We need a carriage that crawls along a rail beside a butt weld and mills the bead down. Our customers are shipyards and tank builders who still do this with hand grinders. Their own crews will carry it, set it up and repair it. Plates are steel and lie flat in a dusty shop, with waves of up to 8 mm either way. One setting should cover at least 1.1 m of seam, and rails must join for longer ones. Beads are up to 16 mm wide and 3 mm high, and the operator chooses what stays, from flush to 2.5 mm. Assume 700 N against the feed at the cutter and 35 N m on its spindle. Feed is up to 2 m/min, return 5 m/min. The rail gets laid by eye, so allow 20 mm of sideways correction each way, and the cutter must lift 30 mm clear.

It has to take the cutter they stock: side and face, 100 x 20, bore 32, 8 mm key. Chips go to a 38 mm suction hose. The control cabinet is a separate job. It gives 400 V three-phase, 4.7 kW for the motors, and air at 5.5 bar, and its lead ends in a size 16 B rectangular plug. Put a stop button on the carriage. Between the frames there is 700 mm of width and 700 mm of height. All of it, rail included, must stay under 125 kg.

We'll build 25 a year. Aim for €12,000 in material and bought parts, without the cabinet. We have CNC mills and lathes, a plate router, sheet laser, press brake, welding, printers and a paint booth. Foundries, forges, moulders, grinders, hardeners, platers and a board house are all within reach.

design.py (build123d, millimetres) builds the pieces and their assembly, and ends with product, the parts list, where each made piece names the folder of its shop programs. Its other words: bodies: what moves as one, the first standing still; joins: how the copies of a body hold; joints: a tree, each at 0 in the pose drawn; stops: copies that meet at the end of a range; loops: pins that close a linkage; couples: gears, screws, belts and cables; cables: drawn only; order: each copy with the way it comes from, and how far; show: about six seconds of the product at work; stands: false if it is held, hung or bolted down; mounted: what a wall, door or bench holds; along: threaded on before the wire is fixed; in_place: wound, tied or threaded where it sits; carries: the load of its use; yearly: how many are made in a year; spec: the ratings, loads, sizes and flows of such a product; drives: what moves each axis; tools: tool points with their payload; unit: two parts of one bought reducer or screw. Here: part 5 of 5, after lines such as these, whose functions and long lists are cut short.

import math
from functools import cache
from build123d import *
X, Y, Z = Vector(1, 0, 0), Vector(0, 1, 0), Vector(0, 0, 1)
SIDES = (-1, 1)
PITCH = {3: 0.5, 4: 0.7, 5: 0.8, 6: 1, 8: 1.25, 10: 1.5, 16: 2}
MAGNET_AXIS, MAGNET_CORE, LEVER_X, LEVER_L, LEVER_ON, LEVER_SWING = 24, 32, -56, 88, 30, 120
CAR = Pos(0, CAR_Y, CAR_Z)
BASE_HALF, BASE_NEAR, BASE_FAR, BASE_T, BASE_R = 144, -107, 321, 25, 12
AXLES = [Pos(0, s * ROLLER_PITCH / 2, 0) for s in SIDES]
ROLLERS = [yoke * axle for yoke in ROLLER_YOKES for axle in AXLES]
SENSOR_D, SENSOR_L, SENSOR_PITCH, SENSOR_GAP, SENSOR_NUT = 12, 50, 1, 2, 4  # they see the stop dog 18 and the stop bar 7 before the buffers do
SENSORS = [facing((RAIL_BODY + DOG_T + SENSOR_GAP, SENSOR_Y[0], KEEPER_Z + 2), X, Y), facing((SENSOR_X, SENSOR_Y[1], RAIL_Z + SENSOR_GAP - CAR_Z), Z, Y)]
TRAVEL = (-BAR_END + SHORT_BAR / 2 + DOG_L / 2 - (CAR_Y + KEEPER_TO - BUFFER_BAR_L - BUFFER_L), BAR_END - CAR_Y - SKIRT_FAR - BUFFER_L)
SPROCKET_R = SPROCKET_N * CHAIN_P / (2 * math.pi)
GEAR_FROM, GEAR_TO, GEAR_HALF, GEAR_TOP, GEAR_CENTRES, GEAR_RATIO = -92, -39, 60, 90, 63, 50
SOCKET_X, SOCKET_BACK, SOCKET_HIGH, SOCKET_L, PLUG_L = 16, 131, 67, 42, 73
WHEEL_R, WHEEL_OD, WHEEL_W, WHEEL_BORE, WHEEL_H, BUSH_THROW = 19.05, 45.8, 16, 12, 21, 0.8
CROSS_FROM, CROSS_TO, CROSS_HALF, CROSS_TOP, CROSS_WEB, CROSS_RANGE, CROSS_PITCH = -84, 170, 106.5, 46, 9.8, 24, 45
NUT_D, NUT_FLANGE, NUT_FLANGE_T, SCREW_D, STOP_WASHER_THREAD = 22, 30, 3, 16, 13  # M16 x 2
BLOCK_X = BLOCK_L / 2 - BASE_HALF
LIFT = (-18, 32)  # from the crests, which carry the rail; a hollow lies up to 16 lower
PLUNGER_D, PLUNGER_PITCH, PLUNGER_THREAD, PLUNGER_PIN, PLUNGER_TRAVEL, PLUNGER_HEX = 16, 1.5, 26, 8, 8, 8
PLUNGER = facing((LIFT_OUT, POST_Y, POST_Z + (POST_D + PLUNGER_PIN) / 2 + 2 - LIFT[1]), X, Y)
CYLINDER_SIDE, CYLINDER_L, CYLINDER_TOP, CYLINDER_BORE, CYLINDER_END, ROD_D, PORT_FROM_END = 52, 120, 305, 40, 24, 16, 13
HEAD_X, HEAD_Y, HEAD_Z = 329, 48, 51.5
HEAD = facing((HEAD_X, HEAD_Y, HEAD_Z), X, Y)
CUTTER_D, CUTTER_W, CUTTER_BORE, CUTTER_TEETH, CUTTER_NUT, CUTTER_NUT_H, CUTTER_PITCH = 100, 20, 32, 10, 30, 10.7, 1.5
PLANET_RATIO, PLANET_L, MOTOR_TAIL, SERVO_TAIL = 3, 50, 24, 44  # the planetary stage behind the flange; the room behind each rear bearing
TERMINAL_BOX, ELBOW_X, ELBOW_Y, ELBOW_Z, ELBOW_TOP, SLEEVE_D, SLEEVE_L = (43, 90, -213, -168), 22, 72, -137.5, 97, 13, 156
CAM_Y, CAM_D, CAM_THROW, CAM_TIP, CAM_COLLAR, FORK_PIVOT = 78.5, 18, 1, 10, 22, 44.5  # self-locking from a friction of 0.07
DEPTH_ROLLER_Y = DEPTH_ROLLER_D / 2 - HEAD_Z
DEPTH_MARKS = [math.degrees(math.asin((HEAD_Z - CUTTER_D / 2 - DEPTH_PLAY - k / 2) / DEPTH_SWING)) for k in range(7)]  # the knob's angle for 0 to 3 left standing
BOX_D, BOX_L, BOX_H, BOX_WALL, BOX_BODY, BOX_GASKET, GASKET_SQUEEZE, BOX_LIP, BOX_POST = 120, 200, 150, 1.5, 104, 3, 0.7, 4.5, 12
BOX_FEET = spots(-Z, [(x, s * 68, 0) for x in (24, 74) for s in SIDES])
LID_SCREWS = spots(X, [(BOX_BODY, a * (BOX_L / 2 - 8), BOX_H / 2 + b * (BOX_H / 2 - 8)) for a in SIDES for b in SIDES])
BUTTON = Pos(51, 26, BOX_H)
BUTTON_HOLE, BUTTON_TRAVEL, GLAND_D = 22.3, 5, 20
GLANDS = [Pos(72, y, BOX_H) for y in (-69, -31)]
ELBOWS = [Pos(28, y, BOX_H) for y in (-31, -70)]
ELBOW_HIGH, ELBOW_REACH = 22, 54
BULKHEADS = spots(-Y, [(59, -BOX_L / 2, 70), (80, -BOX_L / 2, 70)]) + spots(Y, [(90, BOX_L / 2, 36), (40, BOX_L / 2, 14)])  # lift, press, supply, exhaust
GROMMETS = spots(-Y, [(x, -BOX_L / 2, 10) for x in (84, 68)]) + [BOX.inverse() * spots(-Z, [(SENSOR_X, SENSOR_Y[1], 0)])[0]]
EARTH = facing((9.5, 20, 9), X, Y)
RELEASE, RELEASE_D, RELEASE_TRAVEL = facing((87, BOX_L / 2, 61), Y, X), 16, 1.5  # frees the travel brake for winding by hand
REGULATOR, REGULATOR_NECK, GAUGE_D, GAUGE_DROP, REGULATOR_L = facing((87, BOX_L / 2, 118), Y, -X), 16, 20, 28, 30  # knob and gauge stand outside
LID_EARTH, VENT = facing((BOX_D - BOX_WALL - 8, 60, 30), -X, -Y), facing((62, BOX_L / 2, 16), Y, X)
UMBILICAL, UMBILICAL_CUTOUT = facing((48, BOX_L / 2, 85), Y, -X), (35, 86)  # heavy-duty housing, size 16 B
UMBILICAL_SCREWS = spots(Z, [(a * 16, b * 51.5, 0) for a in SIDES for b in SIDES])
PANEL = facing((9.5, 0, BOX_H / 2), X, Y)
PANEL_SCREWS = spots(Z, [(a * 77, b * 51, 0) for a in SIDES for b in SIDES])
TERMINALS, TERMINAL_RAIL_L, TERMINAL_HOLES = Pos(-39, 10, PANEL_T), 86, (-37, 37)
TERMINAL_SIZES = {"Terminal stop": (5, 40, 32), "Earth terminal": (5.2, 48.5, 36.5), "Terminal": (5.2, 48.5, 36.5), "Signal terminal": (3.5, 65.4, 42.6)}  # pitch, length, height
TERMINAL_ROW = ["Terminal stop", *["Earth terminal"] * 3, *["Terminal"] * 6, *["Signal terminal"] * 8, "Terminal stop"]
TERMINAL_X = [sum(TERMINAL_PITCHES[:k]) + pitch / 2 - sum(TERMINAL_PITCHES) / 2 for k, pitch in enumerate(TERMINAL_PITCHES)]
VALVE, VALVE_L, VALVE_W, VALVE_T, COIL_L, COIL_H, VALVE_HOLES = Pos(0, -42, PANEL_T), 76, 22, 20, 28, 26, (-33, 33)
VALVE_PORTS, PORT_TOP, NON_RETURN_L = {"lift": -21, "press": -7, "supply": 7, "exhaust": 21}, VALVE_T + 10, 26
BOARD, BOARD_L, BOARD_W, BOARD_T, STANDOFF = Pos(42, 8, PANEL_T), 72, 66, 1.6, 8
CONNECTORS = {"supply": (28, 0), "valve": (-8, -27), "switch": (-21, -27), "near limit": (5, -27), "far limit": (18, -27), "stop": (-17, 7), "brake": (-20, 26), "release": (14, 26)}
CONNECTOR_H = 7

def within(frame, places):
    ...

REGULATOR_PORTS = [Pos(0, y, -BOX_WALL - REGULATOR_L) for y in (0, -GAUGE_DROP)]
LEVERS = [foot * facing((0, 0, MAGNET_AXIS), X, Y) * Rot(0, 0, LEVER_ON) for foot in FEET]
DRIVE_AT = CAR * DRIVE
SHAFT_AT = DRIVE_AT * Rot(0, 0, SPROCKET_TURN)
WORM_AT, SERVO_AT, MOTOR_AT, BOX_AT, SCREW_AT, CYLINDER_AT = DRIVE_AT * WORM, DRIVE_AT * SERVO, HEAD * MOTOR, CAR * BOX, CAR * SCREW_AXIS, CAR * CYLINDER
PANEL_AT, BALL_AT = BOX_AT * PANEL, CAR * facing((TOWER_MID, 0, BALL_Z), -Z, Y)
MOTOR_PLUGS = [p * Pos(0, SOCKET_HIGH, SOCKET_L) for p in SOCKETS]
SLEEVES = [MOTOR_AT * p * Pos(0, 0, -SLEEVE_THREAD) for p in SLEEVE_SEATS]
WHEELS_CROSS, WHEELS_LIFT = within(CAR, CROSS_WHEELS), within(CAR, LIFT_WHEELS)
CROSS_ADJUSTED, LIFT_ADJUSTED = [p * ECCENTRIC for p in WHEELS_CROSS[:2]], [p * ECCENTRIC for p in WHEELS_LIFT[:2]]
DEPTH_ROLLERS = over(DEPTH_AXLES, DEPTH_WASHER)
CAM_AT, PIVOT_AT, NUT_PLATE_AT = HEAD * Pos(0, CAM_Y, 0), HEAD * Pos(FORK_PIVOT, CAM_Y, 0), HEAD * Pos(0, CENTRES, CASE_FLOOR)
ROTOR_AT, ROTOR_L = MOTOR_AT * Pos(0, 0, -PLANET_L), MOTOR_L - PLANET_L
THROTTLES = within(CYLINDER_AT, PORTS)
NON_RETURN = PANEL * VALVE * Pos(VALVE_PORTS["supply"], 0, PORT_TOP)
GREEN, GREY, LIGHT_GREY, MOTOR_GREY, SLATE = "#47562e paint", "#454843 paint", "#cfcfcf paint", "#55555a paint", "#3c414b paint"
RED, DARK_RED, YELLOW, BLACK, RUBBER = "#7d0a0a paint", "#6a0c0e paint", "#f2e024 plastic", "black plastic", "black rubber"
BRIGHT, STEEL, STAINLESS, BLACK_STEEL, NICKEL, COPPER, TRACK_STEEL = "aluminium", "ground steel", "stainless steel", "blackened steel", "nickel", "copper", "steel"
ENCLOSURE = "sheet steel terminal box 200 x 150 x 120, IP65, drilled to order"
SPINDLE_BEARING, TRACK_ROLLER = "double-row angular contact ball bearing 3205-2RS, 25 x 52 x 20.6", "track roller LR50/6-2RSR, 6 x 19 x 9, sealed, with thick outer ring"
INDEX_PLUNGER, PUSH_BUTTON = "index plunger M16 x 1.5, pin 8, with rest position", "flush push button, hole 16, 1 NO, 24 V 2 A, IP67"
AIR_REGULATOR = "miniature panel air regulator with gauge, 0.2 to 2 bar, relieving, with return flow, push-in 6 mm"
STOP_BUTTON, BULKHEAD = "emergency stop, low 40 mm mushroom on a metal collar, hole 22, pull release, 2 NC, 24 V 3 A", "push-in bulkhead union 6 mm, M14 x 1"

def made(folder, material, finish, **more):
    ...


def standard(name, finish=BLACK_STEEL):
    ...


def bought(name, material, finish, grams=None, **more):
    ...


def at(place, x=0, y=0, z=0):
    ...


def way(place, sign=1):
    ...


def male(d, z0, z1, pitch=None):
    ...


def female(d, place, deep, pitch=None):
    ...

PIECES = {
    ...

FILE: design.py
    "Depth roller pin": bought("shoulder screw ISO 7379 6 x 10, M5, with locking patch DIN 267-28", "steel", BLACK_STEEL, threads=[male(5, -2.4, -9.5)]),
    "Depth roller washer": bought("shim ring DIN 988 6 x 12 x 1", "steel", STEEL),
    "Depth roller hub": bought(TRACK_ROLLER, "bearing steel 100Cr6", STEEL, 5),
    "Depth roller": bought(TRACK_ROLLER, "bearing steel 100Cr6", STEEL, 9),
    "Roller wiper": made("roller_wiper", "rubber NBR", RUBBER),
    "Wiper screw": standard("ISO7380 M4x16", STAINLESS),
    "Depth cam": made("depth_cam", "stainless steel 303", STAINLESS),
    "Cam pin": bought("slotted spring pin ISO 8752 4 x 20, heavy duty, 11.24 kN", "spring steel", BLACK_STEEL),
    "Cam stop": standard("ISO2338 4x14", STEEL),
    "Wave washer": bought("wave spring washer 12 x 18 x 0.2, free height 1.1, for 12 mm shaft", "spring steel", STEEL, 0.216, flexible=True),
    "Depth lock": bought("brass-tipped grub screw M4 x 16", "steel", BLACK_STEEL, 1.3, threads=[male(4, 0, -14)]),
    "Fork thrust screw": bought("brass-tipped grub screw M6 x 20, with locking patch DIN 267-28", "steel", BLACK_STEEL, 4, threads=[male(6, 0, -18)]),
    "Box": bought(ENCLOSURE, "steel DC01", LIGHT_GREY, 1240, threads=[female(6, p, 12) for p in BOX_FEET] + [female(5, p, BOX_POST) for p in LID_SCREWS] + [female(4, p, 8) for p in [*within(PANEL, PANEL_SCREWS), EARTH]] + [female(4, p, 7.5) for p in within(UMBILICAL, UMBILICAL_SCREWS)] + [female(9.73, VENT, 7, 0.907)]),
    "Box gasket": bought(ENCLOSURE, "foam", RUBBER, 5),
    "Box lid": bought(ENCLOSURE, "steel DC01", LIGHT_GREY, 450, threads=[female(4, LID_EARTH, 8)]),
    "Lid washer": bought("nylon sealing washer M5", "PA6", LIGHT_GREY),
    "Lid screw": standard("ISO7380 M5x25", STAINLESS),
    "Box screw": standard("ISO4762 M6x35"),
    "Legend disc": bought("yellow backing disc 60 for emergency stop", "ABS", YELLOW),
    "Stop button body": bought(STOP_BUTTON, "zinc", NICKEL, 40, threads=[male(22, 1, -13, 1.5)]),
    "Stop button head": bought(STOP_BUTTON, "PA6", "#e01b1b plastic", 14),
    "Stop button nut": bought(STOP_BUTTON, "PA6", BLACK, 4, threads=[female(22, Pos(0, 0, 6), 6, 1.5)]),
    "Stop button contacts": bought(STOP_BUTTON, "PA6", LIGHT_GREY, 28),
    "Brake release body": bought(PUSH_BUTTON, "stainless steel", STAINLESS, 14, threads=[male(RELEASE_D, 0, -14, 1)]),
    "Brake release head": bought(PUSH_BUTTON, "stainless steel", STAINLESS, 2),
    "Brake release nut": bought(PUSH_BUTTON, "brass", NICKEL, 3, threads=[female(RELEASE_D, Pos(0, 0, 4), 4, 1)]),
    "Power gland": bought("nylon dome gland M20 x 1.5 for cable 9.5, IP68", "PA6", BLACK, 13, threads=[male(GLAND_D, 0, -9, 1.5)]),
    "Signal gland": bought("nylon dome gland M20 x 1.5 for cable 7, IP68", "PA6", BLACK, 13, threads=[male(GLAND_D, 0, -9, 1.5)]),
    "Angle socket": bought("keyed angle power socket M20 x 1.5, 5 poles and earth, 630 V 20 A", "PA6", BLACK, 35, threads=[male(GLAND_D, 0, -9, 1.5)]),
    "Signal angle socket": bought("keyed angle signal socket M20 x 1.5, 12 poles, 160 V 7 A", "PA6", BLACK, 35, threads=[male(GLAND_D, 0, -9, 1.5)]),
    "Angle plug": bought("keyed power plug for angle socket, 5 poles and earth, 630 V 20 A", "PA6", GREY, 40),
    "Signal angle plug": bought("keyed signal plug for angle socket, 12 poles, 160 V 7 A", "PA6", GREY, 40),
    "Gland nut": bought("gland locknut M20 x 1.5, nylon", "PA6", BLACK, 2, threads=[female(GLAND_D, Pos(0, 0, 6), 6, 1.5)]),
    "Air union": bought(BULKHEAD, "brass", "#3b332b paint", 25, threads=[male(14, 0, -16, 1)]),
    "Air union collar": bought(BULKHEAD, "acetal (POM)", "#1234c8 plastic", 1),
    "Air union nut": bought(BULKHEAD, "brass", NICKEL, 3, threads=[female(14, Pos(0, 0, 4), 4, 1)]),
    "Exhaust silencer": bought("plug-in pneumatic silencer, stem 6 mm", "HDPE", BLACK, 3),
    "Grommet": bought("strain-relief grommet for hole 8, cable 3", "rubber", RUBBER, 1),
    "Box vent": bought("flat sintered bronze silencer G1/8", "brass", "brass", 8, threads=[male(9.73, 0, -6, 0.907)]),
    "Umbilical socket": bought("keyed heavy-duty rectangular inlet, size 16 B, male insert, 40 pins and earth, 500 V 16 A, with locking stirrup", "aluminium", LIGHT_GREY, 290),
    "Socket screw": standard("ISO4762 M4x10", STAINLESS),
    "Earth lug": bought("crimp ring terminal M4, 2.5 mm2", "copper", NICKEL),
    "Earth screw": standard("ISO4762 M4x8", STAINLESS),
    "Mounting panel": made("mounting_panel", "aluminium 5052-H32", BRIGHT),
    "Panel screw": standard("ISO4762 M4x10", STAINLESS),
    "Terminal rail": bought("DIN rail 35 x 7.5, 86 long", "steel", "zinc steel"),
    "Earth terminal": bought("clip-on earth terminal, 2.5 mm2, with metal foot on the DIN rail", "PA6", "#9fc41e plastic", 10),
    "Terminal": bought("clip-on spring terminal, 2.5 mm2, 800 V 24 A", "PA6", LIGHT_GREY, 6),
    "Signal terminal": bought("clip-on double-level spring terminal, 1.5 mm2, 500 V 16 A", "PA6", LIGHT_GREY, 7),
    "Terminal stop": bought("clip-on end stop for DIN rail, 5 wide", "PA6", LIGHT_GREY, 5),
    "Terminal rail screw": standard("ISO7380 M4x6", STAINLESS),
    "Valve": bought("pneumatic solenoid valve 5/3, closed centre, push-in 6 mm, one piped exhaust, two coils 24 V DC 3 W", "aluminium", BRIGHT, 170),
    "Non-return valve": bought("plug-in pneumatic non-return valve, stem and push-in 6 mm", "brass", NICKEL, 10),
    "Force regulator": bought(AIR_REGULATOR, "aluminium", BRIGHT, 85, threads=[male(REGULATOR_NECK, 7, -BOX_WALL, 1)]),
    "Regulator nut": bought(AIR_REGULATOR, "brass", NICKEL, 3, threads=[female(REGULATOR_NECK, Pos(0, 0, 4), 4, 1)]),
    "Valve screw": standard("ISO4762 M3x25"),
    "Standoff": bought("male-female hexagon standoff M3 x 8 + 6, 5.5 across flats, brass", "brass", "brass", 2, threads=[male(3, -0.75, -6), female(3, Pos(0, 0, STANDOFF), 6)]),
    "Interface board": made("interface_board", "FR4", "green plastic"),
    "Board screw": standard("ISO7380 M3x6", STAINLESS),
}

# How many of each piece a link carries; the groups from "plates", "collars", "knobs", "bushes" and "axles" are shared out in BODIES
LINKS = {
    "track": {
        "Rail": 1, "Chain": 1, "Tab screw": 112, "Long stiffener": 6, "Short stiffener": 4, "Stiffener screw": 26, "Slotted end block": 1, "Tapped end block": 1,
        "End block screw": 8, "End block dowel": 4, "Joining dowel": 2, "Joining screw": 2, "Stop bar": 1, "Stop bar screw": 2, "Stop dog": 1, "Stop dog screw": 2,
        "Cross beam": 4, "Beam screw": 8, "Magnet yoke": 8, "Yoke bolt": 8, "Yoke washer": 8, "Pivot screw": 16, "Magnet body": 8, "Magnet catch": 8,
    },
    "lever": {"Magnet rotor": 8, "Magnet grip": 8, "Magnet cap": 8},
    "plates": {"Rating plate": 3, "Plate screw": 6},
    "carriage": {
        "Base": 1, "Roller yoke": 4, "Roller axle": 8, "Yoke shim": 4, "Roller hub": 8, "Skid pad": 4, "Pad screw": 8, "Keeper bar": 1, "Buffer bar": 1, "Keeper screw": 4,
        "Buffer": 3, "Limit sensor": 2, "Sensor nut": 2, "Eye bolt": 1,
        "Cradle": 1, "Cradle screw": 2, "Sprocket guard": 1, "Guard screw": 4, "Guard dowel": 2, "Sprocket shroud": 1, "Shroud screw": 4, "Guard cover": 1,
        "Guard cover screw": 5, "Outboard outer ring": 1, "Gearbox case": 1, "Gearbox wheel bearing": 2, "Gearbox worm bearing": 2, "Gearbox screw": 2,
        "Motor adapter": 1, "Adapter screw": 4, "Travel motor case": 1, "Travel motor stator": 1, "Travel motor bearing": 2, "Travel motor brake": 1,
        "Travel motor resolver": 1, "Travel motor socket": 1, "Travel motor signal socket": 1, "Motor plug": 1, "Motor signal plug": 1, "Servo screw": 4,
        "Screw block": 1, "Block screw": 2, "Screw bush": 2, "Drag screw": 1,
        "Box": 1, "Box gasket": 1, "Box lid": 1, "Lid washer": 4, "Lid screw": 4, "Box screw": 4, "Legend disc": 1, "Stop button body": 1, "Stop button nut": 1,
        "Stop button contacts": 1, "Brake release body": 1, "Brake release nut": 1, "Power gland": 1, "Signal gland": 1, "Angle socket": 1, "Signal angle socket": 1,
        "Angle plug": 1, "Signal angle plug": 1, "Gland nut": 4, "Air union": 4, "Air union collar": 4, "Air union nut": 4, "Exhaust silencer": 1, "Grommet": 3,
        "Box vent": 1, "Umbilical socket": 1, "Socket screw": 4, "Earth lug": 2, "Earth screw": 2, "Mounting panel": 1, "Panel screw": 4, "Terminal rail": 1,
        **{name: TERMINAL_ROW.count(name) for name in TERMINAL_SIZES}, "Terminal rail screw": 2, "Valve": 1, "Non-return valve": 1, "Force regulator": 1,
        "Regulator nut": 1, "Valve screw": 2, "Standoff": 4, "Interface board": 1, "Board screw": 4,
    },
    "roller": {"Roller": 8},
    "collars": {"End collar": 5, "Collar screw": 5},
    "sprocket": {
        "Outboard inner ring": 1, "Sprocket shaft": 1, "Wheel key": 1, "Sprocket key": 1, "Sprocket": 1, "Sprocket set screw": 1, "Worm wheel": 1,
    },
    "worm": {"Worm": 1, "Coupling": 1, "Coupling set screw": 2, "Travel motor rotor": 1},
    "knobs": {"Star knob": 2, "Knob pin": 3},
    "cross knob": {"Cross screw": 1, "Stop washer": 1, "Stop washer screw": 1},
    "cross slide": {
        "Cross nut": 1, "Nut set screw": 1, "Cross slide": 1, "Cross track": 2, "Cross track screw": 12, "Cross track dowel": 4, "Tower": 1, "Tower screw": 4,
        "Tower dowel": 2, "Lock post": 1, "Gusset": 2, "Gusset foot screw": 4, "Gusset back screw": 6, "Clevis": 1, "Clevis pin": 1, "Clevis screw": 4,
        "Cylinder body": 1, "Throttle": 2, "Reed switch": 1,
    },
    "bushes": {"Eccentric bush": 4, "Plain bush": 4},
    "axles": {"Wheel hub": 8, "Wheel washer": 8, "Wheel screw": 8},
    "wheel": {"Wheel": 8},
    "head": {
        "Cylinder rod": 1, "Jam nut": 1, "Rod end": 1, "Rod end ball": 1, "Rod end screw": 1, "Lift lug": 1, "Lug screw": 2, "Lift plate": 1, "Lift track": 2,
        "Lift track screw": 12, "Lift track dowel": 4, "Lift lock body": 1, "Hanger": 1, "Arm screw": 3, "Arm dowel": 2, "Hanger screw": 4, "Hanger dowel": 2,
        "Head mount": 1, "Mount screw": 4, "Mount dowel": 2, "Head housing": 1, "Cutter cover": 1, "Cutter cover screw": 6, "Belt cover": 1, "Belt cover screw": 6,
        "Bearing cap": 1, "Cap screw": 2, "Bow handle": 1, "Handle screw": 2, "Access plug": 2, "Chip spout": 1, "Spindle bearing outer ring": 1, "Bearing retainer": 1,
        "Retainer screw": 3, "Needle bearing": 1, "Chip seal": 1, "Grease seal": 1, "Belt": 1, "Spindle motor case": 1, "Spindle motor stator": 1,
        "Spindle motor bearing": 2, "Spindle motor output bearing": 1, "Spindle motor resolver": 1, "Cable sleeve": 2, "Power sleeve bush": 1, "Signal sleeve bush": 1,
        "Nut plate": 1, "Jack screw": 1, "Motor screw": 4, "Fork pivot": 1, "Cam stop": 2, "Wave washer": 1, "Depth lock": 1, "Fork thrust screw": 2,
    },
    "spindle": {
        "Spindle bearing inner ring": 1, "Spindle": 1, "Cutter key": 1, "Cutter": 1, "Cutter nut": 1, "Pulley key": 1, "Spindle pulley": 1, "Pulley washer": 1, "Pulley screw": 1,
    },
    "motor output": {"Motor pulley": 1, "Pulley set screw": 1, "Spindle motor output": 1},
    "spindle rotor": {"Spindle motor rotor": 1},
    "depth fork": {"Depth fork": 1, "Fork bush": 2, "Depth roller pin": 2, "Depth roller washer": 2, "Depth roller hub": 2, "Roller wiper": 2, "Wiper screw": 2},
    "depth roller": {"Depth roller": 2},
    "depth knob": {"Depth cam": 1, "Cam pin": 1, "Depth knob": 1},
    "lift lock": {"Lift lock pin": 1},
    "stop button": {"Stop button head": 1},
    "brake release": {"Brake release head": 1},
}
COUNT = {name: n for link in LINKS.values() for name, n in link.items()}


def each(*names):
    """Copies by name: a bare name means all of them, (name, 1, 2) those numbers."""
    return [c for name in names for c in ([f"{name[0]}-{k}" for k in name[1:]] if isinstance(name, tuple) else [f"{name}-{k + 1}" for k in range(COUNT[name])])]


def link(name, *more):
    return each(*LINKS.get(name, ()), *more)


def axles(*numbers):
    return [(name, *numbers) for name in LINKS["axles"]]


def knob(k):
    return [(name, k) for name in LINKS["knobs"]]


BODIES = {
    "track": link("track", ("Rating plate", 1), ("Plate screw", 1, 2)),
    "carriage": link("carriage", ("Rating plate", 2), ("Plate screw", 3, 4), ("End collar", 1, 2, 3, 4), ("Collar screw", 1, 2, 3, 4), ("Eccentric bush", 1, 2), ("Plain bush", 1, 2), *axles(1, 2, 3, 4)),
    "sprocket": link("sprocket", ("End collar", 5), ("Collar screw", 5)),
    "worm": link("worm", *knob(1)),
    "cross knob": link("cross knob", *knob(2)),
    "cross slide": link("cross slide", ("Eccentric bush", 3, 4), ("Plain bush", 3, 4), *axles(5, 6, 7, 8)),
    "head": link("head", ("Rating plate", 3), ("Plate screw", 5, 6)),
    "depth knob": link("depth knob", ("Knob pin", 3)),
    **{name: link(name) for name in ("spindle", "motor output", "spindle rotor", "depth fork", "lift lock", "stop button", "brake release")},
    **{f"{name} {k}": each(*[(piece, k) for piece in LINKS[name]]) for name, n in (("lever", 8), ("roller", 8), ("wheel", 8), ("depth roller", 2)) for k in range(1, n + 1)},
}


def hinge(name, on, moves, place, **more):
    return {"name": name, "type": "hinge", "on": on, "moves": moves, "at": at(place), "axis": way(place), **more}


def slide(name, on, moves, point, axis, span, **more):
    return {"name": name, "type": "slide", "on": on, "moves": moves, "at": point, "axis": list(axis), "range": list(span), **more}


def put(*names, way=Z, travel=60, path=None, **more):
    pieces = [name for name in names if str(name).startswith("@")] or each(*names)
    return {"put": pieces, **({"path": [list(move) for move in path]} if path else {"from": list(way), "travel": travel}), **more}


def group(name, *steps):
    return {"group": name, "steps": list(steps)}


def press(name, into, numbers=None):
    return [[a, b, "press"] for a, b in zip(each(name), numbers or each(into) * COUNT[name])]


def cable(d, finish, *through):
    return {"d": d, "finish": finish, "through": [[body, list(point), list(Vector(*heading).normalized())] for body, point, heading in through]}


def in_box(x, y, z, heading):
    return "carriage", at(BOX_AT, x, y, z), tuple(heading)


def on_board(name, heading, aside=0):
    x, y = CONNECTORS[name]
    return in_box(*at(PANEL * BOARD, x + aside, y, STANDOFF + BOARD_T + CONNECTOR_H), heading)


def port(name, heading):
    return in_box(*at(PANEL * VALVE, VALVE_PORTS[name], 0, PORT_TOP), heading)


def coil(side):
    return in_box(*at(PANEL * VALVE, side * (VALVE_L + COIL_L) / 2, 0, COIL_H), -X)


def on_terminal(k, side, heading):
    """The upper (1) or lower (-1) entry of the terminal at place k of the row."""
    _, long, high = TERMINAL_SIZES[TERMINAL_ROW[k]]
    return in_box(*at(PANEL * TERMINALS, TERMINAL_X[k], side * (long / 2 - 8), high), heading)


def under_elbow(k):
    return in_box(*at(ELBOWS[k], z=-9), -Z)


def out_through(grommet):
    return [in_box(*at(grommet, z=z), way(grommet)) for z in (-6, 2)]


CUT_FROM, CUT_TO = -900, 300  # the cutter's lowest teeth move with the feed, so the cut keeps the chain loaded
ROLLED = math.degrees((CUT_TO - CUT_FROM) / (HEAD_Z + DEPTH_ROLLER_Y))
CROSS_TURNS = 360 * CROSS_RANGE / PITCH[SCREW_D]
WHEEL_AXES = CROSS_ADJUSTED + WHEELS_CROSS[2:] + LIFT_ADJUSTED + WHEELS_LIFT[2:]
ORANGE, PALE_BLUE, AIR, GREEN_YELLOW = "#e06a10 plastic", "#c9d2f2 plastic", "#c4efc6 plastic", "#9fc41e plastic"
OUT_OF_BOX = 120 * X
INSERT_Y = BOX_L / 2 - 12
SPINDLE_LEAD = [in_box(*at(GLANDS[0], z=-14), Z), in_box(72, -69, 185, Z), ("cross slide", (115, 331, 524), (0.2, -0.6, 0.78)), ("cross slide", (160, 205, 591), (0.33, -0.93, 0.12)),
                ("head", (206, 73, 567), (0.27, -0.76, -0.6)), ("head", at(SLEEVES[0], z=SLEEVE_L + 10), -Z), ("head", at(SLEEVES[0]), -Z)]

product = {
    "name": "Track-guided weld shaving carriage",
    "yearly": 25,
    "pieces": PIECES,
    "bodies": BODIES,
    "joins": [  # screws without a locking patch get medium thread locker, which has no join of its own; only the yoke bolts, loosened at each setting, go in without
        *press("Magnet cap", "Magnet rotor"), *press("End block dowel", "Rail"), *press("Joining dowel", "Tapped end block"),
        *press("Roller axle", None, [yoke for yoke in each("Roller yoke") for _ in AXLES]), *press("Roller hub", "Roller axle"), *press("Guard dowel", "Base"),
        *press("Outboard outer ring", "Guard cover"), *press("Outboard inner ring", "Sprocket shaft"), *press("Knob pin", None, each("Star knob", "Depth knob")), *press("Screw bush", "Screw block"),
        *press("Cross nut", "Cross slide"), *press("Cross track dowel", "Cross slide"), *press("Tower dowel", "Cross slide"), *press("Clevis pin", "Tower"), *press("Lock post", "Tower"),
        *press("Lift track dowel", "Lift plate"), *press("Arm dowel", "Lift plate"), *press("Hanger dowel", "Hanger"), *press("Mount dowel", "Head housing"),
        *press("Access plug", "Head housing"), *press("Chip spout", "Head housing"), *press("Chip seal", "Head housing"),
        *press("Spindle bearing inner ring", "Spindle"), *press("Needle bearing", "Bearing cap"), *press("Grease seal", "Bearing cap"),
        *press("Fork pivot", "Head housing"), *press("Fork bush", "Depth fork"), *press("Cam pin", "Depth cam"), *press("Cam stop", "Cutter cover"),
        ["Power sleeve bush-1", "Cable sleeve-1", "press"], ["Signal sleeve bush-1", "Cable sleeve-2", "press"],
        *press("Motor plug", "Travel motor socket"), *press("Motor signal plug", "Travel motor signal socket"),  # each plug is pushed on and then held by its coupling ring
        *press("Angle plug", "Angle socket"), *press("Signal angle plug", "Signal angle socket"),
        *press("Non-return valve", "Valve"), ["Exhaust silencer-1", "Air union-4", "press"],  # their stems are gripped by a push-in port's collet
        *[[clip, "Terminal rail-1", "clamp"] for clip in each(*TERMINAL_SIZES)],  # they also snap on and off from the front
    ],
    "joints": [
        slide("travel", "track", "carriage", at(CAR), Y, TRAVEL),
        hinge("sprocket", "carriage", "sprocket", DRIVE_AT),
        hinge("worm", "carriage", "worm", WORM_AT),
        hinge("cross knob", "carriage", "cross knob", SCREW_AT * Pos(0, 0, BLOCK_X), range=[-CROSS_TURNS, CROSS_TURNS], holds_by=["Drag screw-1", "Cross screw-1"]),
        slide("cross", "carriage", "cross slide", at(CAR, z=WHEEL_H), X, (-CROSS_RANGE, CROSS_RANGE)),
        slide("lift", "cross slide", "head", at(BALL_AT), Z, LIFT),
        hinge("cutter", "head", "spindle", HEAD),
        hinge("motor output", "head", "motor output", MOTOR_AT),
        hinge("spindle rotor", "head", "spindle rotor", ROTOR_AT),
        hinge("depth knob", "head", "depth knob", CAM_AT, range=[DEPTH_MARKS[-1], DEPTH_MARKS[0]], holds_by=["Depth lock-1", "Depth cam-1"], after={"lift": 10}),
        hinge("depth", "head", "depth fork", PIVOT_AT),  # the eccentric rocks it, which leaves 0 to 3 of the bead
        slide("lift lock", "head", "lift lock", at(CAR * PLUNGER), -X, (0, PLUNGER_TRAVEL), holds_by=["Lift lock pin-1", "Lift lock body-1"], after={"lift": LIFT[1]}),
        slide("stop button", "carriage", "stop button", at(BOX_AT * BUTTON), -Z, (0, BUTTON_TRAVEL), holds_by=["Stop button head-1", "Stop button body-1"]),
        slide("brake release", "carriage", "brake release", at(BOX_AT * RELEASE), -Y, (0, RELEASE_TRAVEL)),
        *[hinge(f"magnet {k}", "track", f"lever {k}", p, range=[0, LEVER_SWING], holds_by=[f"Magnet rotor-{k}", f"Magnet body-{k}"]) for k, p in enumerate(LEVERS, 1)],
        *[hinge(f"roller {k}", "carriage", f"roller {k}", CAR * p) for k, p in enumerate(ROLLERS, 1)],
        *[hinge(f"wheel {k}", "carriage" if k <= 4 else "cross slide", f"wheel {k}", p * Pos(0, 0, WHEEL_H)) for k, p in enumerate(WHEEL_AXES, 1)],
        *[hinge(f"depth roller {k}", "depth fork", f"depth roller {k}", p) for k, p in enumerate(DEPTH_ROLLERS, 1)],
    ],
    "stops": [
        {"joint": "travel", "at": TRAVEL[0], "between": ["Buffer-1", "Stop dog-1"]}, {"joint": "travel", "at": TRAVEL[1], "between": ["Buffer-2", "Stop bar-1"]},
        {"joint": "cross", "at": -CROSS_RANGE, "between": ["Cross nut-1", "Screw bush-1"]}, {"joint": "cross", "at": CROSS_RANGE, "between": ["Cross nut-1", "Stop washer-1"]},
        *[{"joint": "lift", "at": end, "between": ["Cylinder rod-1", "Cylinder body-1"]} for end in LIFT],
        *[{"joint": "depth knob", "at": end, "between": ["Cam pin-1", stop]} for end, stop in zip((DEPTH_MARKS[-1], DEPTH_MARKS[0]), each("Cam stop"))],
        *[{"joint": f"magnet {k}", "at": end, "between": [f"Magnet rotor-{k}", f"Magnet catch-{k}"]} for k in range(1, 9) for end in (0, LEVER_SWING)],
    ],

    "loops": [{"between": ["depth fork", "depth knob"], "type": "slot", "at": at(HEAD, CAM_THROW, CAM_Y), "axis": list(X), "along": list(Y)}],
    "couples": [
        {"follows": "sprocket", "drive": "travel", "ratio": -math.degrees(1 / SPROCKET_R), "between": ["Sprocket-1", "Chain-1"]},
        {"follows": "worm", "drive": "sprocket", "ratio": GEAR_RATIO, "between": ["Worm-1", "Worm wheel-1"], "unit": True},
        {"follows": "cross", "drive": "cross knob", "ratio": -PITCH[SCREW_D] / 360, "between": ["Cross nut-1", "Cross screw-1"]},
        {"follows": "motor output", "drive": "cutter", "between": ["Motor pulley-1", "Spindle pulley-1"], "belt": "Belt-1"},
        {"follows": "spindle rotor", "drive": "motor output", "ratio": PLANET_RATIO, "between": ["Spindle motor rotor-1", "Spindle motor output-1"], "unit": True},
        *[{"follows": f"roller {k}", "drive": "travel", "between": [f"Roller-{k}", "Rail-1"], "friction": True} for k in range(1, 9)],
        *[{"follows": f"wheel {k + 1}", "drive": "cross", "between": [f"Wheel-{k + 1}", f"Cross track-{k // 2 + 1}"], "friction": True} for k in range(4)],
        *[{"follows": f"wheel {k + 5}", "drive": "lift", "between": [f"Wheel-{k + 5}", f"Lift track-{k // 2 + 1}"], "friction": True} for k in range(4)],
    ],
    "drives": [
        # 3.4 N m x 50 x 0.6 on a radius of 86 mm; the gearbox limits the peak
        {"joint": "travel", "by": ["Travel motor stator-1", "Travel motor rotor-1"], "rated": 1180, "peak": 1740, "speed": 100, "brake": True},
        # Bore 40 less rod 16, at 5.5 and 6 bar
        {"joint": "lift", "by": ["Cylinder body-1", "Cylinder rod-1"], "rated": 580, "peak": 630, "speed": 50},
        # 11.8 N m x 3 x 30 / 26 x 0.95; the drive's current limit sets the peak, at which the belt pulls 1180 N
        {"joint": "cutter", "by": ["Spindle motor stator-1", "Spindle motor rotor-1"], "rated": 38, "peak": 45, "speed": 5200},
    ],
    "tools": [{"on": "Cutter-1", "at": at(HEAD, y=-CUTTER_D / 2), "payload_kg": 0}],
    # The cabinet, which is left out, holds the 16 A mains breaker and the drives' overload trips; its lead has the sockets and uses 35 of the inlet's 40 pins:
    #   spindle drive, 400 V 7 A (8.2 A peak) -> 3 terminals -> power gland -> orange cable -> spindle motor
    #   spindle resolver, 7 V 50 mA, and thermal protector -> 4 signal terminals -> signal gland -> pale blue cable
    #   travel drive, 400 V 2.7 A (4 A peak), its torque capped for 900 N at the chain -> 3 terminals -> angle socket -> orange cable -> travel motor
    #   travel resolver, 7 V 50 mA, and thermal protector -> 4 signal terminals -> signal angle socket -> pale blue cable
    #   brake output, 24 V 0.5 A, or battery-backed 24 V through the release button -> interface board -> angle socket -> travel brake
    #   24 V 2 A -> interface board, fused at 1 A -> two valve coils, 0.125 A each, cylinder switch and both limit sensors; its lamps are for service, with the lid off
    #   the limit sensors stop the travel drive before the buffers touch, and the near one is its home switch
    #   safety relay, two channels -> interface board -> both NC contacts of the stop button: both drives brake to rest within 0.3 s and then lose their torque,
    #     the travel brake drops, and both coils go off, so that the head stays where it is; the lift coil is fed only while the spindle stands
    #   earth -> inlet -> the box's stud, and the three earth terminals, which the DIN rail joins -> the lid's stud and the earth core of each orange cable
    # Air, 5.5 bar, from the cabinet's filter, separator and dump valve -> far union -> non-return valve -> valve, which exhausts through the silencer outside the box:
    #   lift coil -> near union 1 -> lower throttle -> under the piston: 580 N lift the head's 275 N; the lift lock holds it up for work at the cutter
    #   press coil -> force regulator, 1.35 bar -> near union 2 -> upper throttle -> over the piston: 170 N and the head's weight make 445 N on the work
    "cables": [
        cable(9.5, ORANGE, on_terminal(5, 1, X), *SPINDLE_LEAD),
        cable(3, GREEN_YELLOW, on_terminal(2, 1, X), *SPINDLE_LEAD),  # its earth core, which bonds the motor and the head
        cable(7, PALE_BLUE, on_terminal(12, 1, X), in_box(*at(GLANDS[1], z=-14), Z), in_box(72, -31, 185, Z), ("cross slide", (114, 367, 487), (0.23, -0.65, 0.72)),
              ("cross slide", (172, 209, 545), (0.33, -0.92, 0.2)), ("head", (205, 118, 558), (0.32, -0.9, -0.25)), ("head", at(SLEEVES[1], z=SLEEVE_L + 10), -Z), ("head", at(SLEEVES[1]), -Z)),
        cable(9.5, ORANGE, ("carriage", at(BOX_AT * ELBOWS[0], -ELBOW_REACH, 0, ELBOW_HIGH), -X), ("carriage", (-62, 368, 354), (-0.5, -0.86, 0)), ("carriage", at(MOTOR_PLUGS[0], z=PLUG_L), -Y)),
        cable(7, PALE_BLUE, ("carriage", at(BOX_AT * ELBOWS[1], -ELBOW_REACH, 0, ELBOW_HIGH), -X), ("carriage", (-36, 342, 354), (-0.42, -0.9, 0)), ("carriage", at(MOTOR_PLUGS[1], z=PLUG_L), -Y)),
        cable(6, AIR, port("lift", X), in_box(68, -38, 48, (0, -0.8, 0.6)), in_box(59, -74, 70, -Y), in_box(59, -116, 70, -Y), ("cross slide", (88, 272, 258), (0.1, -0.9, 0.35)),
              ("cross slide", (111, 228, 318), (0.15, -0.25, 0.95)), ("cross slide", at(THROTTLES[1], 27, 0, 18), Z)),
        cable(6, AIR, port("press", X), in_box(76, -7, 48, (0.6, 0.1, 0.8)), in_box(87, 24, 83, (0, 0.9, 0.4)), in_box(*at(REGULATOR * REGULATOR_PORTS[1]), Y)),
        cable(6, AIR, in_box(*at(REGULATOR * REGULATOR_PORTS[0]), -Y), in_box(90, -10, 98, (0, -0.85, -0.5)), in_box(80, -78, 70, -Y), in_box(80, -116, 70, -Y),
              ("cross slide", (106, 278, 260), (0, -0.85, 0.5)), ("cross slide", (106, 252, 374), Z), ("cross slide", at(THROTTLES[0], 27, 0, 18), Z)),
        cable(6, AIR, in_box(*at(BULKHEADS[2], z=12), -Y), in_box(*at(BULKHEADS[2], z=-25), -Y), in_box(93, 30, 33, -Y), in_box(*at(NON_RETURN, z=NON_RETURN_L), -X)),
        cable(6, AIR, port("exhaust", X), in_box(62, 40, 26, (0, 0.9, -0.4)), in_box(*at(BULKHEADS[3], z=-22), Y), in_box(*at(BULKHEADS[3], z=-2), Y)),
        # In the box: motor power, resolvers, the two angle sockets, board supply, valve coils, stop channels, brake and its release, earths, cylinder switch, limit sensors
        cable(8, ORANGE, in_box(56, INSERT_Y, 88, -Y), in_box(70, 30, 78, (0.2, -0.95, -0.15)), in_box(76, -22, 70, -Y), on_terminal(6, -1, -X)),
        cable(6, PALE_BLUE, in_box(56, INSERT_Y, 76, -Y), in_box(70, 40, 66, (0.3, -0.95, -0.1)), in_box(77, 4, 61, -Y), on_terminal(14, -1, -X)),
        cable(8, ORANGE, under_elbow(0), in_box(46, -35, 126, (0.95, -0.1, -0.2)), in_box(67, -37, 113, -Z), on_terminal(8, 1, -X)),
        cable(6, PALE_BLUE, under_elbow(1), in_box(44, -58, 126, (0.7, 0.7, -0.1)), in_box(76, -18, 120, (0.1, 0.8, -0.6)), on_terminal(16, 1, -X)),
        cable(5, RUBBER, in_box(53, INSERT_Y, 66, -Y), on_board("supply", -X)),
        cable(3, RUBBER, on_board("valve", X, 2), in_box(50, 45, 45, (0, 0.6, -0.8)), coil(1)),
        cable(3, RUBBER, on_board("valve", X, -2), in_box(52, 12, 47, -Y), in_box(52, -40, 43, (0, -0.85, -0.5)), coil(-1)),
        *[cable(3, YELLOW, on_board("stop", X, 2.5 * s), in_box(*at(BUTTON, 5 * s, 10 * s, -47), Z)) for s in SIDES],
        cable(3, RUBBER, under_elbow(0), in_box(31, -14, 127, Y), in_box(37, 10, 119, (0.1, 0.8, -0.6)), on_board("brake", -X)),
        cable(3, RUBBER, on_board("release", X), in_box(64, 54, 92, (0.6, 0, -0.8)), in_box(*at(RELEASE, z=-22), Y)),
        cable(3, GREEN_YELLOW, in_box(62, INSERT_Y, 50, -Y), in_box(60, 62, 24, (-0.2, -0.6, -0.75)), in_box(36, 54, 10, (-0.95, -0.2, -0.1)), in_box(*at(EARTH, 17, 0, 2.5), -Y)),
        cable(3, GREEN_YELLOW, in_box(62, INSERT_Y, 54, -Y), in_box(80, 20, 54, -Y), in_box(70, -58, 60, (-0.1, -0.9, 0.3)), on_terminal(1, -1, -X)),
        cable(3, GREEN_YELLOW, on_terminal(2, -1, X), in_box(88, -56, 60, (0.6, 0.6, -0.5)), in_box(99, -20, 36, (0, 0.85, -0.5)), in_box(*at(LID_EARTH, 17, 0, 2.5), Y)),
        cable(3, GREEN_YELLOW, under_elbow(0), in_box(44, -46, 122, (0.8, -0.5, -0.3)), in_box(62, -60, 110, -Z), on_terminal(3, 1, -X)),
        cable(3, RUBBER, on_board("switch", X), in_box(62, 22, 56, (0.9, -0.3, -0.3)), in_box(86, -8, 22, (0, -0.9, -0.4)), in_box(84, -78, 18, (0, -0.95, -0.3)), *out_through(GROMMETS[0]),
              in_box(98, -113, 10, X), ("cross slide", (190, 338, 250), (-0.1, 0, 1)), ("cross slide", (176, 305, 335), (0, -0.85, 0.5)),
              ("cross slide", at(CYLINDER_AT, 9, 2 - CYLINDER_SIDE / 2, CYLINDER_L + 2), Z), ("cross slide", at(CYLINDER_AT, 9, 2 - CYLINDER_SIDE / 2, CYLINDER_END + 20), Z)),
        cable(3, RUBBER, on_board("near limit", X), in_box(70, 36, 44, (0.5, -0.6, -0.6)), in_box(76, -10, 20, -Y), in_box(69, -76, 18, (0, -0.95, -0.3)), *out_through(GROMMETS[1]),
              in_box(82, -111, 4, X), ("carriage", at(CAR, BASE_HALF - 4, 108, 3), X), ("carriage", at(CAR, BASE_HALF + 6, 104, -16), -Z),
              ("carriage", at(CAR, BASE_HALF + 22, 40, -62), (0.1, -0.95, -0.2)), ("carriage", at(CAR * SENSORS[0], z=SENSOR_L), -X)),
        cable(3, RUBBER, on_board("far limit", X), in_box(70, 62, 44, (0.8, 0.1, -0.6)), *out_through(GROMMETS[2]), ("carriage", at(CAR * SENSORS[1], z=SENSOR_L), -Z)),
    ],
    "order": [
        group("track", put("Rail"), put("Chain"), put("Tab screw"), put(("Rating plate", 1)), put(("Plate screw", 1, 2)),
              put("Long stiffener", "Short stiffener", way=-Z), put("Stiffener screw", way=-Z), put("End block dowel", way=-Z),
              put("Slotted end block", "Tapped end block", way=-Z), put("End block screw", way=-Z), put("Joining dowel", way=Y), put("Joining screw", way=Y),
              put("Stop bar", way=-Z), put("Stop bar screw", path=(18 * Y, -60 * Z)),
              put("Cross beam", way=-Z), put("Beam screw", way=-Z, travel=80),
              *[step for s, row in zip(SIDES, ((1, 2, 3, 4), (5, 6, 7, 8))) for step in (put(("Magnet yoke", *row), way=s * X), put(("Yoke washer", *row), way=s * X), put(("Yoke bolt", *row), way=s * X, travel=80))],
              *[put(*[(name, k) for name in ("Magnet body", "Magnet catch", *LINKS["lever"])], way=-Z, travel=80) for k in range(1, 9)],
              put(("Pivot screw", *range(1, 8, 2), *range(10, 17, 2)), way=-Y, travel=40), put(("Pivot screw", *range(2, 9, 2), *range(9, 16, 2)), way=Y, travel=40)),
        put("@track"),
        *[group(f"yoke {k}", put(("Roller yoke", k)), *[put(("Roller", n), ("Roller hub", n), way=s * X, travel=40) for n in (2 * k - 1, 2 * k)], put(("Roller axle", 2 * k - 1, 2 * k)))
          for k, s in enumerate((1, 1, -1, -1), 1)],
        group("panel", put("Mounting panel", way=X), put("Terminal rail", "Valve", "Standoff", way=X, travel=80), put("Terminal rail screw", "Valve screw", "Non-return valve", way=X, travel=90),
              *[put((name, TERMINAL_ROW[:k + 1].count(name)), way=-Y, travel=100) for k, name in reversed(list(enumerate(TERMINAL_ROW)))],
              put("Interface board", way=X, travel=80), put("Board screw", way=X, travel=80)),
        group("lid", put("Box lid", way=X), put(("Earth lug", 2), way=-X), put(("Earth screw", 2), way=-X)),
        group("box", put("Box"), put("@panel", way=X, travel=120), put("Panel screw", ("Earth lug", 1), way=X, travel=120), put(("Earth screw", 1), way=X, travel=120),
              put("Legend disc"), put("Stop button body", "Stop button head"),
              put("Stop button nut", path=(-12 * Z, OUT_OF_BOX)), put("Stop button contacts", way=X, travel=120), put("Power gland", "Signal gland", "Angle socket", "Signal angle socket"),
              put(("Gland nut", 1, 2), path=(-12 * Z, OUT_OF_BOX)), put(("Gland nut", 3, 4), path=(-8.5 * Z, OUT_OF_BOX)),
              *[put(("Air union", k), ("Air union collar", k), way=s * Y) for k, s in ((1, -1), (2, -1), (3, 1), (4, 1))],
              put(("Air union nut", 1), path=(15 * Y, OUT_OF_BOX)), put(("Air union nut", 2), path=(15 * Y, OUT_OF_BOX)),
              put(("Air union nut", 4), path=(-17 * Y, 8 * Z, OUT_OF_BOX)), put(("Air union nut", 3), path=(-17 * Y, OUT_OF_BOX)), put("Exhaust silencer", way=Y),
              put("Brake release body", "Brake release head", way=Y), put("Brake release nut", path=(-23 * Y, OUT_OF_BOX)), put("Force regulator", path=(-30 * Y, OUT_OF_BOX)), put("Regulator nut", way=Y),
              put(("Grommet", 1, 2), way=-Y), put(("Grommet", 3), way=-Z), put("Umbilical socket", "Box vent", way=Y), put("Socket screw", way=Y),
              put("Box gasket", way=X), put("@lid", way=X), put("Lid washer", way=X), put("Lid screw", way=X)),
        group("carriage", put("Base"), *[put(f"@yoke {k}", path=(s * 8 * X, -80 * Z)) for k, s in enumerate((1, 1, -1, -1), 1)], put("Yoke shim", way=-Z),
              *[put((name, *row), way=s * X) for s, row in zip(SIDES, ((1, 2), (3, 4))) for name in ("End collar", "Collar screw")],
              put("Skid pad", way=-Z), put("Pad screw", way=-Z),
              put("Cradle", "Sprocket shroud", way=-Z, travel=90), put("Cradle screw"), put("Shroud screw", way=-Z, travel=90),
              put("Guard dowel"), put("Eye bolt", way=-X), put(("Rating plate", 2)), put(("Plate screw", 3, 4)),
              put("@box"), put("Box screw", way=-Z, travel=110), group("buffer bar", put("Buffer bar"), put(("Buffer", 1), way=-Y)),
              put("Keeper bar", way=-Z), put("@buffer bar", way=-Z), put(("Keeper screw", 1, 2), way=-X), put(("Keeper screw", 3, 4), way=X), put(("Buffer", 2, 3), way=Y),
              put(("Limit sensor", 1), way=X), put(("Sensor nut", 1), way=X), put(("Limit sensor", 2), way=-Z), put(("Sensor nut", 2), way=-Z),
              put(("Eccentric bush", 1, 2), ("Plain bush", 1, 2)),
              *[put(("Wheel", k), ("Wheel hub", k)) for k in range(1, 5)], put(("Wheel washer", 1, 2, 3, 4)), put(("Wheel screw", 1, 2, 3, 4))),
        put("@carriage", way=-Y, travel=1500), put("Stop dog", way=X, travel=120), put("Stop dog screw", way=X, travel=120),
        group("sprocket", put("Sprocket shaft", way=X), put("Wheel key", "Sprocket key", way=(SHAFT_AT * Pos(1, 0, 0)).position - SHAFT_AT.position, travel=30), put("Sprocket", way=X),
              put("Sprocket set screw", way=(SHAFT_AT * Pos(1, 0, 0)).position - SHAFT_AT.position, travel=100), put("Outboard inner ring", "Outboard outer ring", way=X)),
        group("drive", put("Gearbox case", "Gearbox wheel bearing", "Gearbox worm bearing", "Worm wheel", "Worm"), put("Motor adapter", way=-Y, travel=100), put("Adapter screw", way=-Y, travel=120),
              put("Coupling", way=-Y, travel=100), put(*[name for name in PIECES if name.startswith("Travel motor")], way=-Y), put("Servo screw", way=-Y, travel=180), put("Coupling set screw", way=-Z),
              put(("Star knob", 1), way=Y), put(("Knob pin", 1), way=-X), put("Sprocket guard", way=X), put("Gearbox screw", way=-X, travel=90), put("@sprocket", way=X, travel=130),
              put(("End collar", 5), way=-X), put(("Collar screw", 5), way=-X), put("Guard cover", way=X), put("Guard cover screw", way=X)),
        put("@drive", travel=260), put("Guard screw", path=(18 * Z, -200 * X)), put("Motor plug", "Motor signal plug", path=(15 * Y, 60 * Z)),
        put("Angle plug", "Signal angle plug", path=(-15 * X, 60 * Z)),
        group("lift plate", put("Lift plate", way=X), put("Lift track dowel", way=-X), put("Lift track", way=-X), put("Lift track screw", way=-X)),
        group("cylinder", put("Cylinder body", "Cylinder rod", "Reed switch"), put("Throttle", way=-X), put("Jam nut", way=-Z), put("Rod end", "Rod end ball", way=-Z)),
        group("slide", put("Cross slide"), put("Cross track dowel", way=-Z), put("Cross track", way=-Z), put("Cross track screw", way=-Z), put("Cross nut", way=-X), put("Nut set screw"),
              put("Cross screw", way=-X, travel=140), put("Stop washer", way=X, travel=30), put("Stop washer screw", way=X, travel=30), put("Tower dowel"),
              group("tower", put("Tower"), put("Lock post", way=X)), put("@tower"), put("Tower screw", way=-Z), put("Gusset", travel=320), put("Gusset foot screw", way=-Z), put("Gusset back screw", way=X),
              put(("Eccentric bush", 3, 4), ("Plain bush", 3, 4), way=X), *[put(("Wheel", k), ("Wheel hub", k), way=X) for k in range(5, 9)],
              put(("Wheel washer", 5, 6, 7, 8), way=X), put(("Wheel screw", 5, 6, 7, 8), way=X), put("@lift plate", travel=400), put("Lift lug", way=-X, travel=320), put("Lug screw", way=X),
              put("Clevis", path=(-32 * Z, -300 * X)), put("Clevis pin", way=-X), put("@cylinder", way=-X, travel=320), put("Clevis screw"), put("Rod end screw", way=-X, travel=260)),
        put("@slide", way=X, travel=320),
        group("screw block", put("Screw block"), put(("Screw bush", 1), way=X), put(("Screw bush", 2), way=-X)),
        put("@screw block", way=-X), put("Block screw"), put("Drag screw"), put(("Star knob", 2), way=-X), put(("Knob pin", 2), way=-Y, travel=140),
        put("Lift lock body", "Lift lock pin", way=X), put("Arm dowel", way=X), put("Hanger", way=X, travel=120), put("Arm screw", way=X, travel=120), put("Hanger dowel", way=-Y),
        group("cutter", put("Depth fork", way=X),
              *[step for k, out in ((1, X), (2, -X)) for step in (put(("Fork bush", k), ("Depth roller washer", k), ("Roller wiper", k), way=out), put(("Depth roller", k), ("Depth roller hub", k), way=out),
                                                                  put(("Depth roller pin", k), ("Wiper screw", k), way=out))],
              put("Cutter", way=Y, travel=110)),
        group("spindle", put("Spindle", way=X), put("Cutter key", way=Y)),
        group("cam", put("Depth cam", way=X), put("Cam pin", way=-Z)),
        group("cover", put("Cutter cover", way=-X), put("Cam stop", way=X)),
        group("cap", put("Bearing cap", way=-X), put("Needle bearing", way=X), put("Grease seal", way=X)),
        group("motor", put(*[name for name in PIECES if name.startswith("Spindle motor")], way=-X), put("Motor pulley", way=X), put("Pulley set screw"), put("Cable sleeve"),
              put("Power sleeve bush", "Signal sleeve bush")),
        group("nut plate", put("Nut plate", way=X), put("Jack screw", way=-Z)),
        group("head", put("Head housing", way=X), put("Bow handle", way=-Y), put("Handle screw", path=(27 * Y, 60 * X)), put("Access plug", "Chip spout", way=Y),
              put("Chip seal", "Fork pivot", way=-X, travel=120), put("@spindle", way=-X, travel=160),
              put("Spindle bearing outer ring", "Spindle bearing inner ring", way=X),  # pressed on both rings at once
              put("Bearing retainer", way=X), put("Retainer screw", way=X), put("@cutter", way=-X, travel=160), put("Cutter nut", way=-X), put("@cam", way=-X, travel=120),
              put("@cover", way=-X), put("Cutter cover screw", way=-X), put("@cap", way=-X), put("Cap screw", way=-X), put("Fork thrust screw", way=-X), put("Depth lock"),
              put(("Rating plate", 3), way=-X), put(("Plate screw", 5, 6), way=-X), put("Wave washer", way=-X), put("Depth knob", way=-X), put(("Knob pin", 3), way=-Y, travel=100),
              put("@motor", way=-X, travel=150), put("@nut plate", way=X), *[put(("Motor screw", *row), path=(-35.5 * X, s * 40 * Y)) for s, row in zip(SIDES, ((1, 2), (3, 4)))],
              put("Pulley key", path=(8 * Y, 50 * X)), put("Spindle pulley", way=X),
              put("Pulley washer", way=X), put("Pulley screw", way=X),
              {"put": ["Belt-1"], "in_place": "wound"},  # laid over the pulleys while the motor is slid down in its slots
              put("Belt cover", way=X), put("Belt cover screw", way=X),
              put("Mount dowel", way=Y), put("Head mount", way=Y), put("Mount screw", way=Y)),
        put("@head", path=(-15 * Y, 400 * X)), put("Hanger screw", way=Y, travel=200),
    ],
    "show": [
        {"move": {"lift": LIFT[1]}, "seconds": 0.6},
        {"move": {"travel": CUT_FROM, "cross knob": -CROSS_TURNS / 2, "depth knob": -45}, "seconds": 1.4},
        {"move": {"lift": 0, "cutter": 720, "cross knob": 0, "depth knob": 0}, "seconds": 0.9},
        {"move": {"travel": CUT_TO, "cutter": 6480, "depth roller 1": -ROLLED, "depth roller 2": ROLLED}, "seconds": 3.5, "steady": True},
        {"move": {"lift": LIFT[1]}, "seconds": 0.6},
    ],
    "mounted": each("Magnet body"),  # held to the steel plate by their own pull, not bolted
    "stands": False,
    "carries": [{"on": ["Depth roller-1", "Depth roller-2"], "newtons": 445, "way": list(Z)}],
    "spec": {
        "grams": 112000,
        "volts": 400, "watts": 4700,
        "loads": [{"on": "Cutter-1", "newtons": 700, "way": list(-Y), "at": at(HEAD, y=-CUTTER_D / 2)}, {"joint": "cutter", "newton_metres": 35}, {"joint": "sprocket", "newton_metres": 102},
                  {"joint": "travel", "newtons": 1740}],
    },
}
